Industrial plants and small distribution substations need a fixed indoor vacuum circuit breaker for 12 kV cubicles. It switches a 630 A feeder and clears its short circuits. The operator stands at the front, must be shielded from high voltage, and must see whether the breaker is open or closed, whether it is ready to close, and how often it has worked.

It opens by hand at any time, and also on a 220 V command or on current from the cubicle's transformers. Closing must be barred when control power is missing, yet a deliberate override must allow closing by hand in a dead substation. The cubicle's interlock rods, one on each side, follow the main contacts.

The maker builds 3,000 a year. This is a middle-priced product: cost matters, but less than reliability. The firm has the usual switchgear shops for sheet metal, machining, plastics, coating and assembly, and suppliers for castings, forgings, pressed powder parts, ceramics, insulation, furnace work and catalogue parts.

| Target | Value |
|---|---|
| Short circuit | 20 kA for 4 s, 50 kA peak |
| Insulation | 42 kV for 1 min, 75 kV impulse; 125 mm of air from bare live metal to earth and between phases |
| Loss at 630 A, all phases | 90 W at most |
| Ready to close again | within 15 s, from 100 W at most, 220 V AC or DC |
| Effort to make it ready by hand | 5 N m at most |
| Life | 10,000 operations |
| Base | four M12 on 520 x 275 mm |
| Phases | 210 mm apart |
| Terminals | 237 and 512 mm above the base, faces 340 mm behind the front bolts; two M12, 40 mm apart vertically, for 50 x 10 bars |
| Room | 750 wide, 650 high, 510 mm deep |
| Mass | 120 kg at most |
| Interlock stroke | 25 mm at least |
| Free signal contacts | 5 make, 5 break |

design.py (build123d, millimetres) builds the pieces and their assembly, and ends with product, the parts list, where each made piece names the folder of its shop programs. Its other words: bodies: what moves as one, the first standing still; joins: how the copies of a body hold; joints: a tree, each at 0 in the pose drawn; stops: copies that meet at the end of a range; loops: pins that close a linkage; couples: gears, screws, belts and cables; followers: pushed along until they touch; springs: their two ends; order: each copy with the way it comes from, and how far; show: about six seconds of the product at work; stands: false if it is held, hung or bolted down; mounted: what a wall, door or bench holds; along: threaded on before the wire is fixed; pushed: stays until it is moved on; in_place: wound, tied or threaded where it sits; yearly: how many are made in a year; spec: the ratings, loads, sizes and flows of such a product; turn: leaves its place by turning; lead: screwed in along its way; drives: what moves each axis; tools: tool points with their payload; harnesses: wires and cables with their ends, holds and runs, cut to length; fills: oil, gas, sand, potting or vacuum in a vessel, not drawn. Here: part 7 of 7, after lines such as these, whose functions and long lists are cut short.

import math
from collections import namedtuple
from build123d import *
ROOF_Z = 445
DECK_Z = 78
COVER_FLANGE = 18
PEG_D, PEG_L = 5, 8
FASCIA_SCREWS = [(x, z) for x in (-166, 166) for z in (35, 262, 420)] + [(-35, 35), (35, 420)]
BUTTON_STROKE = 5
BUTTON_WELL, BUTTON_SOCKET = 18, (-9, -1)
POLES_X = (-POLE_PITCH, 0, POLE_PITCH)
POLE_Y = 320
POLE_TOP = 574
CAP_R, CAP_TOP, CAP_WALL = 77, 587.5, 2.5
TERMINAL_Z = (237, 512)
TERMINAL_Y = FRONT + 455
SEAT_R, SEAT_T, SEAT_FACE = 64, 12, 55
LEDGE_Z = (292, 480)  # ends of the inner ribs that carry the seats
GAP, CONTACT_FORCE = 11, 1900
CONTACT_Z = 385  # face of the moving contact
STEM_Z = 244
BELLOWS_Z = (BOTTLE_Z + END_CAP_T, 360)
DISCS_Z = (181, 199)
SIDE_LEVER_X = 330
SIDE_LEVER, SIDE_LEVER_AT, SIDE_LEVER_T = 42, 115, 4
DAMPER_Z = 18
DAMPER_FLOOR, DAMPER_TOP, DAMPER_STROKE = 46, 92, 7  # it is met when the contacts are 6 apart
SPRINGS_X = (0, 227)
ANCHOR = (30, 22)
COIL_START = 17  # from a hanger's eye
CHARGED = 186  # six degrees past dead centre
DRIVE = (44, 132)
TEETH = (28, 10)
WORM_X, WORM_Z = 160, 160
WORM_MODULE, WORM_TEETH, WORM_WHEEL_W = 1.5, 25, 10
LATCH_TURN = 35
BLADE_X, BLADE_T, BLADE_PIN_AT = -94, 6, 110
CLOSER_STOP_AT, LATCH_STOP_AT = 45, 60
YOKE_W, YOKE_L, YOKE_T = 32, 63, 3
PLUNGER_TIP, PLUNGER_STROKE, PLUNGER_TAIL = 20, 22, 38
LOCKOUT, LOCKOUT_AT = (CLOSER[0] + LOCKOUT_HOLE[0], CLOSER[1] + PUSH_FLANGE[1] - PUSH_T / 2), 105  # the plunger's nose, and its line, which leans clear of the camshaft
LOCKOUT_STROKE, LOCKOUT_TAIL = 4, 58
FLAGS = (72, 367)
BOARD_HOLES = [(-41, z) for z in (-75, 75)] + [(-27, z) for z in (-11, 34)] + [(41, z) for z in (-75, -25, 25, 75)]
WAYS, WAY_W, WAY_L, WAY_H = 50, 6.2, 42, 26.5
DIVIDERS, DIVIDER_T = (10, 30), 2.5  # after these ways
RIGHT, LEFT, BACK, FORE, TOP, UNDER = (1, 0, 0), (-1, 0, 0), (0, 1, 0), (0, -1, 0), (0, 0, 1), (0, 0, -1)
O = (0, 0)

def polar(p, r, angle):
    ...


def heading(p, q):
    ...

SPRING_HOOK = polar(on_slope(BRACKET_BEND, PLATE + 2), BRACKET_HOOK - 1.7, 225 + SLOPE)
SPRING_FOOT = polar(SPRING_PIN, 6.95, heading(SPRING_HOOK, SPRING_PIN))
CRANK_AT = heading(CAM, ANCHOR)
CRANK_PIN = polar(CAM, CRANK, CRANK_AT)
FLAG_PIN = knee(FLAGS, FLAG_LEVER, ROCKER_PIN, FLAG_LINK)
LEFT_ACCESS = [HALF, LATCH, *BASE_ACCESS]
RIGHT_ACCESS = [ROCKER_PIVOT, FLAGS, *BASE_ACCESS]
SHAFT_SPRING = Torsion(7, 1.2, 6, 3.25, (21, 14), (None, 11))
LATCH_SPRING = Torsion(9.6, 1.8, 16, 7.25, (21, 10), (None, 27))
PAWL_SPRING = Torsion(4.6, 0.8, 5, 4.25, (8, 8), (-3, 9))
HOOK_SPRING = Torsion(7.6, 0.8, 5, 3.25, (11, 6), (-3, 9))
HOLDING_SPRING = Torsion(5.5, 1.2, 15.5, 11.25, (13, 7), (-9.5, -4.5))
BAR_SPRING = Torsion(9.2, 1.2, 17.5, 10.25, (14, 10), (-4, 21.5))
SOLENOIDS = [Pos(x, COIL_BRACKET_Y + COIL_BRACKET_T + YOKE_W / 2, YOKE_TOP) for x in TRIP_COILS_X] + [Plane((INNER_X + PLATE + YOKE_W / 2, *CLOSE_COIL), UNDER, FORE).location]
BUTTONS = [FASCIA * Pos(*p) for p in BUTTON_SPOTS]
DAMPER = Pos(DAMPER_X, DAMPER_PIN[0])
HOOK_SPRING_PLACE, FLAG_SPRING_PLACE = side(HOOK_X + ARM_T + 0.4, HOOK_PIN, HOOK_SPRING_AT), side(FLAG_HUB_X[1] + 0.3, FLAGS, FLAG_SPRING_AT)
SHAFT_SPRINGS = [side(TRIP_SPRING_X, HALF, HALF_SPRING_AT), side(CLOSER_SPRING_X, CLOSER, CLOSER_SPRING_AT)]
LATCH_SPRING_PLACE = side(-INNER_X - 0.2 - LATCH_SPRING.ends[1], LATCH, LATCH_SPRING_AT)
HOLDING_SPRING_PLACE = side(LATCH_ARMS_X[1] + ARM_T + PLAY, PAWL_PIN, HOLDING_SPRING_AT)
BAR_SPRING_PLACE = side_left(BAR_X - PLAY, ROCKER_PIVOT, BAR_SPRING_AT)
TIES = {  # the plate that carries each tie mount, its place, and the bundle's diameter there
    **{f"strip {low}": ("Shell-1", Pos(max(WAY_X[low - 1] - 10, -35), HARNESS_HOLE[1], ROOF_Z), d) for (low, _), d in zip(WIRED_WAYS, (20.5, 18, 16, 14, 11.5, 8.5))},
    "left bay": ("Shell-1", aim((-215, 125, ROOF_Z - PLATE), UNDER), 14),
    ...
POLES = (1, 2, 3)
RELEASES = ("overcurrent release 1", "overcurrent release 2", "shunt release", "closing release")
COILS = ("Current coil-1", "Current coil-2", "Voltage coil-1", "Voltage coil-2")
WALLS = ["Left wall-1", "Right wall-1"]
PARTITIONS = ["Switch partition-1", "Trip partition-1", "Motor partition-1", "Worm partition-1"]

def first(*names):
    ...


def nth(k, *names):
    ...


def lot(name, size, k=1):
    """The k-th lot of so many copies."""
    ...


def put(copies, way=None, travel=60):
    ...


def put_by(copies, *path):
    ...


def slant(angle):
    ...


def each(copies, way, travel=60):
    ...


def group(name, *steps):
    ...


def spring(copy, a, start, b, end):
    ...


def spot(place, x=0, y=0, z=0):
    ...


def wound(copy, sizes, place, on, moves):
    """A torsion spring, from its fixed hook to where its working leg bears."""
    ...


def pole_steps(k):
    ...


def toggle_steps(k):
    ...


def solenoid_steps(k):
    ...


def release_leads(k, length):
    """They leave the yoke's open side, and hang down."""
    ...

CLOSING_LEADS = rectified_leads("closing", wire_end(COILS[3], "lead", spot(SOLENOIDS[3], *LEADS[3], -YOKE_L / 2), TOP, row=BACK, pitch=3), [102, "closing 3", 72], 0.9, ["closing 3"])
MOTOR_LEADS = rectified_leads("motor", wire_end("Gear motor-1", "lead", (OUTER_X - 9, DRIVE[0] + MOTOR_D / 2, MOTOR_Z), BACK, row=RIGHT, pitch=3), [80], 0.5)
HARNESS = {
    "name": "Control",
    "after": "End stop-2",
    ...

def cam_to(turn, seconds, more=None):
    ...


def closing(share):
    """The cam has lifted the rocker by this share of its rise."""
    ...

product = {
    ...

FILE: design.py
    "springs": [
        *[spring(f"Closing spring-{k}", f"lower hanger {k}", (x, *polar(ANCHOR, -COIL_START, CRANK_AT)), f"upper hanger {k}", (x, *polar(CRANK_PIN, COIL_START, CRANK_AT))) for k, x in enumerate(SPRINGS_X, 1)],
        *[item for k, x in zip(POLES, POLES_X) for item in (
            spring(f"Opening spring-{k}", f"lever {k}", (x, *SPRING_FOOT), "frame", (x, *SPRING_HOOK)),
            spring(f"Contact spring-{k}", f"rod {k}", (x, POLE_Y, DISCS_Z[0]), f"contact {k}", (x, POLE_Y, DISCS_Z[1])),
            spring(f"Bellows-{k}", "frame", (x, POLE_Y, BELLOWS_Z[0]), f"contact {k}", (x, POLE_Y, BELLOWS_Z[1])),  # its top is brazed to the bellows shield
            spring(f"Flexible conductor-{k}", "frame", (x, POLE_Y - 21, LEDGE_Z[0] - SEAT_T), f"contact {k}", (x, POLE_Y - 19, STEM_Z)))],  # it is bolted at both ends, and bends without force
        spring("Damper spring-1", "frame", spot(DAMPER, z=DAMPER_Z + 8), "damper", spot(DAMPER, z=DAMPER_FLOOR)),
        *[spring(f"Button spring-{k}", "frame", spot(BUTTONS[k - 1], z=-BUTTON_WELL), name, spot(BUTTONS[k - 1], z=-1)) for k, name in enumerate(("open button", "close button"), 1)],
        *[spring(f"Plunger spring-{k}", name, spot(SOLENOIDS[k - 1], z=-YOKE_L - PLUNGER_TAIL), "frame", spot(SOLENOIDS[k - 1], z=-YOKE_L)) for k, name in enumerate(RELEASES, 1)],
        wound("Shaft spring-1", SHAFT_SPRING, SHAFT_SPRINGS[0], "frame", "half shaft"),
        wound("Shaft spring-2", SHAFT_SPRING, SHAFT_SPRINGS[1], "frame", "closing shaft"),
        wound("Latch spring-1", LATCH_SPRING, LATCH_SPRING_PLACE, "frame", "latch shaft"),
        wound("Hook spring-1", HOOK_SPRING, HOOK_SPRING_PLACE, "camshaft", "drive hook"),
        wound("Pawl spring-1", PAWL_SPRING, FLAG_SPRING_PLACE, "frame", "charge flag"),
        wound("Holding spring-1", HOLDING_SPRING, HOLDING_SPRING_PLACE, "main shaft", "holding pawl"),
        wound("Bar spring-1", BAR_SPRING, BAR_SPRING_PLACE, "frame", "closing bar"),
    ],
    "drives": [
        {"joint": "charging", "by": first("Gear motor", "Motor shaft"), "rated": 67, "peak": 130, "speed": 36, "brake": False},
        *[{"joint": name, "by": [COILS[k - 1], f"Plunger-{k}"], "rated": 3 if k < 3 else 15, "peak": 30 if k < 3 else 60, "speed": 1000, "brake": False} for k, name in enumerate(RELEASES, 1)],  # at the start of the stroke, and near its end
        {"joint": "lockout", "by": first("Lockout magnet", "Lockout plunger"), "rated": 1.2, "peak": 5, "speed": 300, "brake": False},
    ],
    "harnesses": [HARNESS, release_leads(1, 120), release_leads(2, 105), release_leads(3, 130), CLOSING_LEADS, MOTOR_LEADS],
    "tools": [{"on": f"Contact-{k}", "at": (x, POLE_Y, CONTACT_Z), "payload_kg": 0} for k, x in zip(POLES, POLES_X)],
    "fills": [*[{"in": f"Ceramic-{k}", "of": "vacuum", "litres": 0.5} for k in POLES], {"in": "Damper body-1", "of": "mineral oil", "litres": 0.01}],
    "stands": False,
    "mounted": lot("Mounting pad", 4),
    "order": [
        put("Floor-1"), put(lot("Cover nut", 2), BACK, 20), put(lot("Mounting pad", 4), UNDER), put(["Damper seat-1", *lot("Lever lug", 6), *lot("Anchor lug", 4)], TOP, 100), put(PARTITIONS + WALLS, TOP, 100),
        put(["Main housing-1", "Main housing-3", "Cam housing-1"], RIGHT, 25), put(["Main housing-2", "Main housing-4", *lot("Buffer stud", 2)], LEFT, 25), put("Shell-1", TOP, 450), put("Earth pad-1", BACK),
        put(["Main bearing-1", "Main bearing-3", "Cam bearing-1", *lot("Shaft bush", 6)[1::2], "Flag bush-3", "Flag stop pin-1"], RIGHT, 25),
        put(["Main bearing-2", "Main bearing-4", *lot("Flag bush", 2)], LEFT, 25), put("Grommet-1", TOP), put(lot("Buffer", 2), LEFT, 25),
        *[put(f"Tie mount-{k}", tuple(place.z_axis.direction), 30) for k, (_, place, _) in enumerate(TIES.values(), 1)], *each(first("Bond washer", "Bond screw"), LEFT, 30), put("Bond nut-1", RIGHT, 30), put("Spring label-1", FORE, 30),
        *each(nth(2, "Rectifier", "Rectifier screw"), LEFT, 30), *each(nth(3, "Rectifier", "Rectifier screw"), RIGHT, 30),

        group("gland", put("Damper gland-1"), put("Damper seal-1", TOP)),
        group("damper", put("Damper body-1"), *each([*first("Damper spring", "Damper piston", "Gland ring"), "@gland"], TOP, 90)),
        put_by("@damper", (0, 0, 10), (0, -220, 0)), put_by("Damper screw-1", (0, 0, 18), (-30, 0, 0), (0, -220, 0)), put(lot("Damper screw", 3)[1:], TOP, 30),

        group("latch arms", put("Latch arm-1"), put(first("Latch sleeve", "Holding pawl", "Damper roller"), RIGHT), *each(["Latch arm-2", "Holding spring-1"], RIGHT), put(first("Pawl pin", "Damper pin"), RIGHT), put(lot("Pawl clip", 2), FORE, 15)),
        group("latch blade", put("Latch blade-1"), put("Latch stop pin-1", RIGHT), put("Latch spring-1", RIGHT)),
        put_by("@latch blade", (-9, 0, 0), (0, -140, 0)), put_by("Shaft spring-1", (-6, 0, 0), (0, -80, 0)), put(first("Latch shaft", "Half shaft"), LEFT, 260), put_by("Blade pin-1", (0, *polar(O, -30, BLADE_PIN_AT)), (-15, 0, 0), (0, -160, 0)),
        put(["Shaft bush-1", "Shaft bush-3"], LEFT, 12), put(lot("Shaft clip", 4), FORE, 20),
        put_by("@latch arms", (0, -12, 0), (-1, 0, 0), (0, -28, -10), (0, -20, -15), (0, -140, 0)), put(first("Trip journal", "Motor journal"), RIGHT, 370), put("Left journal-1", LEFT, 200), put("Right journal-1", RIGHT, 200),
        *[step for k in POLES for step in toggle_steps(k)],
        group("flag link", put("Flag link-1"), put("Link bush-3", RIGHT)), group("switch link", put("Switch link-1"), put(lot("Link bush", 2), RIGHT)),
        group("rocker", put("Rocker-1"), put(first("Rocker hub", "Drive link"), RIGHT), put(first("Cam roller", "Drive arm"), RIGHT), *each(nth(2, "Drive link", "Rocker"), RIGHT), put(first("Roller pin", "Drive pin"), RIGHT),
              put("@flag link", LEFT), put(lot("Drive clip", 2), FORE, 25)),
        group("closing bar", put("Closing bar-1"), *each(first("Bar sleeve", "Bar spring"), LEFT)),
        *each(["Long rocker sleeve-1", "@rocker"], FORE, 180), put_by("@closing bar", (3.5, 0, 0), (0, 0, 76), (0, -180, 0)), put_by("Short rocker sleeve-1", (0, 0, 30), (-10, 0, 0), (0, -180, 0)),
        put("Rocker shaft-1", RIGHT, 260), put(lot("Rocker clip", 2), FORE, 25),
        *[put_by(copy, (out, 0, 0), (0, 0, 42), (0, -200, 0)) for copy, out in (("Rectifier-1", 6), ("Rectifier screw-1", 13))],
        group("switch arm", put("Switch arm-1"), put("Link stud-1", LEFT)),
        *each(["Switch sleeve-1", "@switch arm", *lot("Thrust ring", 2)], slant(165), 180), put("Thrust ring-3", slant(140), 220), put("Main shaft-1", RIGHT, 550),
        *[step for k, way in ((1, LEFT), (2, RIGHT)) for step in (
            *each(nth(k, "End collar", "Shaft nut", "Side bush"), way, 20), group(f"side lever {k}", put(f"Side shaft-{k}"), put(f"Side lever-{k}", way)), put(f"@side lever {k}", way, 80))],
        put(lot("Side pin", 2), TOP), put(lot("Opening spring", 3), FORE, 5),  # each is hooked on its pin and stretched into its bracket

        group("trip lever", put("Trip lever-1"), put("Trip stud-1", FORE)),
        put(lot("Trip paddle", 2), FORE), put_by("@trip lever", (-4.5, 0, 0), (0, -60, 0)), put(lot("Paddle washer", 3), FORE), put(lot("Paddle screw", 3), FORE),
        put("Stop bracket-1", FORE), put(lot("Stop bracket screw", 2), RIGHT, 15), *each(first("Stop screw", "Stop nut"), FORE),
        *[step for k in (1, 2, 3, 4) for step in solenoid_steps(k)],
        group("releases", put("Coil bracket-1"), *each([f"@solenoid {k}" for k in (1, 2, 3)], BACK), put(lot("Yoke washer", 9), FORE), put(lot("Yoke screw", 9), FORE)),
        put("@releases", FORE), put(lot("Coil bracket screw", 4)[::2], LEFT, 15), put(lot("Coil bracket screw", 4)[1::2], RIGHT, 15),
        put("@solenoid 4", FORE, 200), put(lot("Yoke washer", 3, 4), LEFT, 15), put(lot("Closing yoke screw", 3), LEFT, 15),

        group("cam", put("Cam-1"), put(first("Finger pin", "Middle cam sleeve"), RIGHT), *each(first("Flag finger", "Short cam sleeve"), RIGHT), *each(first("Long cam sleeve", "Cam washer"), LEFT)),
        group("chain wheel", put("Chain wheel-1"), *each(first("Wheel bush", "Wheel ring"), LEFT)),
        group("drive wheel", put("Drive wheel-1"), *each(first("Holding roller", "Wheel pin"), RIGHT), *each(["Hook pin-1", "Hook spring-1", "Drive hook-1", "@chain wheel"], LEFT)),
        group("closing latch", put("Closing latch-1"), put("Closing stop pin-1", RIGHT), put("Shaft spring-2", RIGHT)),
        group("backstop", put("Backstop housing-1"), put("Backstop-1", LEFT)),
        put_by("@backstop", (-10, 0, 0), (0, -150, 0)), put(lot("Backstop screw", 4), RIGHT, 20),
        put_by("@closing latch", (-6, 0, 0), (0, -80, 0)), put_by("@drive wheel", (-4, 0, 0), (0, -150, 0)), put("@cam", FORE, 150), put("Camshaft-1", RIGHT, 270), put("Lifting pin-1", RIGHT),
        *[step for k, way, ring in ((1, LEFT, "Inner ring-1"), (2, RIGHT, "Backstop race-1")) for step in (
            group(f"crank {k}", put(f"Crank-{k}"), put(f"Crank pin-{k}", way)), *each([ring, f"@crank {k}", *nth(k, "End washer", "End screw", "Hanger washer")], way, 26))],
        put_by("Closing shaft-1", (-30, 0, 0), (0, -60, 0)), group("bearing plate", put("Bearing plate-1"), put("Shaft bush-5", LEFT)),
        put_by("@bearing plate", (-11, 0, 0), (0, -60, 0)), put(lot("Bearing plate screw", 2), LEFT, 15), put(lot("Bearing plate nut", 2), RIGHT, 15),
        put(lot("Shaft clip", 2, 3), FORE, 20), put("Closing latch pin-1", slant(CLOSER_STOP_AT + 90), 25),
        *each(["Push plate-1", *nth(4, "Paddle washer", "Paddle screw")], FORE),
        put_by(first("Lockout magnet", "Lockout plunger"), (0, *polar(O, 8, LOCKOUT_AT)), (6, 0, 0), (0, -80, 0)), put(lot("Lockout screw", 2), LEFT, 15),
        put(first("Lockout switch", "Lockout switch plunger"), RIGHT, 15), put(lot("Lockout switch screw", 2), LEFT, 25), put(lot("Lockout switch nut", 2), RIGHT, 15),
        *each(first("Parking nut", "Parking screw"), LEFT, 15),
        group("worm wheel", put("Worm wheel-1"), put("Roller clutch-1", RIGHT), put("Clutch bush-1", LEFT), put("Clutch bush-2", RIGHT)),
        group("worm box", put("Worm box-1"), put("Drive bush-1", LEFT), put("Worm tail bush-1", FORE, 70), *each(["@worm wheel", "Worm box plug-1", "Drive bush-2"], RIGHT),
              {**put("Worm-1", FORE, 70), "lead": -math.pi * WORM_MODULE, "at": (WORM_X, DRIVE[0], WORM_Z)}, put("Worm bush-1", FORE), put("Worm circlip-1", FORE)),
        group("hand drive", put("Drive shaft-1"), put("Key-1", BACK), *each(["Drive sprocket-1", "@worm box"], RIGHT, 70), put("Drive shaft clip-1", FORE, 25)),
        put_by("@hand drive", (-5, 0, 0), (0, -100, 0)), put_by("Drive coupling-1", (-10, 0, 0), (0, -100, 0)), put(first("Gear motor", "Motor shaft"), FORE, 100),
        *[put(copies, way, 20) for name in ("Drive washer", "Drive screw") for copies, way in ((lot(name, 4), LEFT), (lot(name, 7)[4:], RIGHT))], {"put": ["Chain-1"], "in_place": "wound"},  # it is laid round both wheels and closed by its connecting link
        *[step for k, way in ((1, LEFT), (2, RIGHT)) for step in (
            group(f"closing spring {k}", put(f"Closing spring-{k}"), *[{**put(copy), "along": f"Closing spring-{k}"} for copy in lot("Hanger", 2, k)], put(f"Anchor bush-{2 * k - 1}", LEFT), put(f"Anchor bush-{2 * k}", RIGHT)),
            {**put(f"@closing spring {k}", way, 20.5), "turn": {"at": (SPRINGS_X[k - 1], *CRANK_PIN), "axis": LEFT, "angle": 100}},
            put_by(f"Anchor pin-{k}", (-30, 0, 0), (0, 0, 8.5), (0, -60, 0)), put(f"Anchor clip-{k}", FORE, 40), *each(nth(k, "Crank washer", "Crank nut"), way, 22))],

        group("limit switches", *[put(nth(k, "Limit switch", "Limit plunger"), LEFT) for k in (1, 2, 3, 4)], put(lot("Limit screw", 2), LEFT)),
        group("charge flag", put("Flag sleeve-1"), put("Charge flag-1", LEFT), put("Flag screw-1", BACK), put("Switch plate-1", FORE), put(lot("Switch plate screw", 2), FORE), put("Pawl spring-1", RIGHT)),
        put_by("@charge flag", (-8, 0, 0), (0, -100, 0)), put_by("@limit switches", (-10, 0, 0), (0, 0, 30), (0, -70, 0)), put(lot("Limit washer", 2), RIGHT, 15), put(lot("Limit nut", 2), RIGHT, 15),
        put(first("Auxiliary switch", "Auxiliary rotor"), RIGHT, 42), put(lot("Auxiliary screw", 2), LEFT, 20),
        group("flag lever", put("Flag lever-1"), put("Link stud-3", RIGHT)),
        put("@flag lever", LEFT, 8), put("Stud clip-3", FORE, 12), put("Position flag-1", FORE, 100), put("Flag shaft-1", RIGHT, 350), put(lot("Flag clip", 2), FORE, 15), put("Flag pin-1", TOP, 20),
        put("Counter link-1", RIGHT, 8), put("Counter bracket-1", UNDER, 5), put(lot("Counter bracket screw", 2), LEFT, 15),
        {"put": first("Counter", "Counter lever"), "path": [(5, 0, 0), (0, 0, -8), (0, -40, 0)]}, put(lot("Counter screw", 2), FORE, 30),
        put_by("@switch link", (-40, 0, 0), (0, -120, 0)), put("Stud clip-1", FORE, 12),
        group("switch lever", put("Switch lever-1"), put("Link stud-2", RIGHT)),
        put("@switch lever", LEFT, 30), put("Stud clip-2", FORE, 10),
        *[put(f"{name}-{k}", slant(turn + 90 * s), 25) for k, turn in ((1, heading(FLAGS, FLAG_PIN)), (2, 0)) for name, s in (("Lever screw", 1), ("Lever nut", -1))],
        group("board", put("Board tray-1"), put("Control board-1", RIGHT), put(lot("Board screw", len(BOARD_HOLES)), RIGHT)),
        put("@board", FORE, 140), put(lot("Tray screw", 2), LEFT),

        *[step for k in POLES for step in pole_steps(k)],
        put(lot("Pole cap", 3), TOP), *each(first("Earth washer", "Earth bolt"), BACK),
        put("Rail-1", TOP), put(lot("Rail screw", 3), TOP), put("End stop-1", LEFT),
        *each([copy for k in range(1, WAYS + 1) for copy in [f"Rail terminal-{k}", *[f"Strip divider-{n + 1}" for n, way in enumerate(DIVIDERS) if way == k]]] + ["End stop-2"], RIGHT, 340),
        put(lot("Hole plug", len(LEFT_ACCESS)), LEFT, 20), put(lot("Hole plug", len(LEFT_ACCESS + RIGHT_ACCESS))[len(LEFT_ACCESS):], RIGHT), put("Large hole plug-1", RIGHT),
        group("button 1", put("Open button-1"), put("Trip rod-1", BACK)), group("button 2", put("Close button-1"), put("Push rod-1", BACK)),
        group("cover", put("Fascia-1"), put([*first("Header label", "Rating label", "Warning label"), *lot("Button spring", 2)], FORE), *each(["@button 1", "@button 2"], FORE), put(lot("Button clip", 2), LEFT, 15),
              put("Cover-1", BACK), put(lot("Cover peg", 2), TOP), put(lot("Fascia screw", len(FASCIA_SCREWS)), BACK)),
        {**put_by("@cover", (0, 0, PEG_L - 1), (0, -80, 0)), "turn": {"at": (0, COVER_FLANGE, ROOF_Z), "axis": LEFT, "angle": 5}},  # it is hung on its pegs and swung shut
        put(lot("Cover washer", 2), FORE), put(lot("Cover screw", 2), FORE),
    ],
    "show": [
        cam_to(720 / WORM_TEETH * TEETH[1] / TEETH[0], 1, {"hand worm": 720}),  # two turns of the crank, then the motor
        *[cam_to(turn, 0.5) for turn in (54, 98, 142, CHARGED)],
        {"move": {"lockout": LOCKOUT_STROKE}, "seconds": 0.2},
        {"move": {"close button": BUTTON_STROKE}, "seconds": 0.4},
        *[closing(k / 10) for k in range(11)],
        cam_to(360, 0.3),
        {"move": {"close button": 0}, "seconds": 0.3},  # the closing bar drops in behind the push plate
        {"move": {"lockout": 0}, "seconds": 0.4},  # its supply is cut while the breaker is closed
        {"move": {"open button": BUTTON_STROKE}, "seconds": 0.4},
        {"move": {"latch shaft": LATCH_TURN}, "seconds": 0.2},
        {"move": {"rocker": 0}, "seconds": 0.6},
        {"move": {"latch shaft": 0}, "seconds": 0.2},
        {"move": {"open button": 0}, "seconds": 0.2},
        {"move": {"half shaft": 0}, "seconds": 0.1},
        *[{"move": move, "seconds": 0.1} for name in RELEASES[:3] for move in ({name: PLUNGER_STROKE}, {name: 0}, {"half shaft": 0})],  # each trip release does as the button does
    ],
    "spec": {
        "size": [2 * (SIDE_LEVER_X + SIDE_LEVER_T), 455, CAP_TOP], "grams": 100000,
        "volts": 12000, "amps": 630, "hz": 50, "ka": 20, "bil_kv": 75, "watts_lost": 77, "cooling": "AN", "ip": "IP00",
        "mates": [["Rail-1", "DIN rail"], ["Rail terminal-1", "DIN foot"], *[[copy, "M12"] for copy in [*lot("Mounting pad", 4), "Earth pad-1", *lot("Terminal", 6)]]],
        "work": [
            {"drive": "camshaft", "by": "spring", "out": "rod 2", "travel": 14, "newtons": CONTACT_FORCE},  # closing: gap and wipe
            {"drive": "rocker", "by": "spring", "out": "rod 2", "travel": 14, "newtons": 360},  # opening: against the air's push on three bellows
            {"drive": "open button", "by": "finger", "out": "half shaft", "travel": 15, "newtons": 180},
            {"drive": "close button", "by": "finger", "out": "closing shaft", "travel": 14, "newtons": 900},
            {"drive": "shunt release", "by": "motor", "out": "half shaft", "travel": 12, "newtons": 180, "rated": 60},
            *[{"drive": name, "by": "motor", "out": "half shaft", "travel": 12, "newtons": 180, "rated": 30} for name in RELEASES[:2]],
            {"drive": "closing release", "by": "motor", "out": "closing shaft", "travel": 10, "newtons": 900, "rated": 60},
        ],
        "loads": [
            {"on": "Fixed contact-2", "newtons": CONTACT_FORCE, "way": TOP, "at": (0, POLE_Y, CONTACT_Z + GAP)},
            {"on": "Terminal-2", "newtons": 680, "way": LEFT, "at": (POLES_X[0], TERMINAL_Y, TERMINAL_Z[1])},  # between the phases, at 50 kA peak
            {"joint": "main shaft", "newton_metres": 85},  # as the contacts meet
            {"in": "Damper body-1", "bar": 165},
        ],
        "flows": [{"of": "air", "bar": 0, "in": (x + 38, POLE_Y, DECK_Z - 2), "out": (x + 60, POLE_Y + 30, POLE_TOP + 7), "bore": 6} for x in POLES_X],  # cooling air rises through each pole
        "swap": {"pull": FORE, "grip": "Left wall-1", "live": False, "tools": True},
    },
}
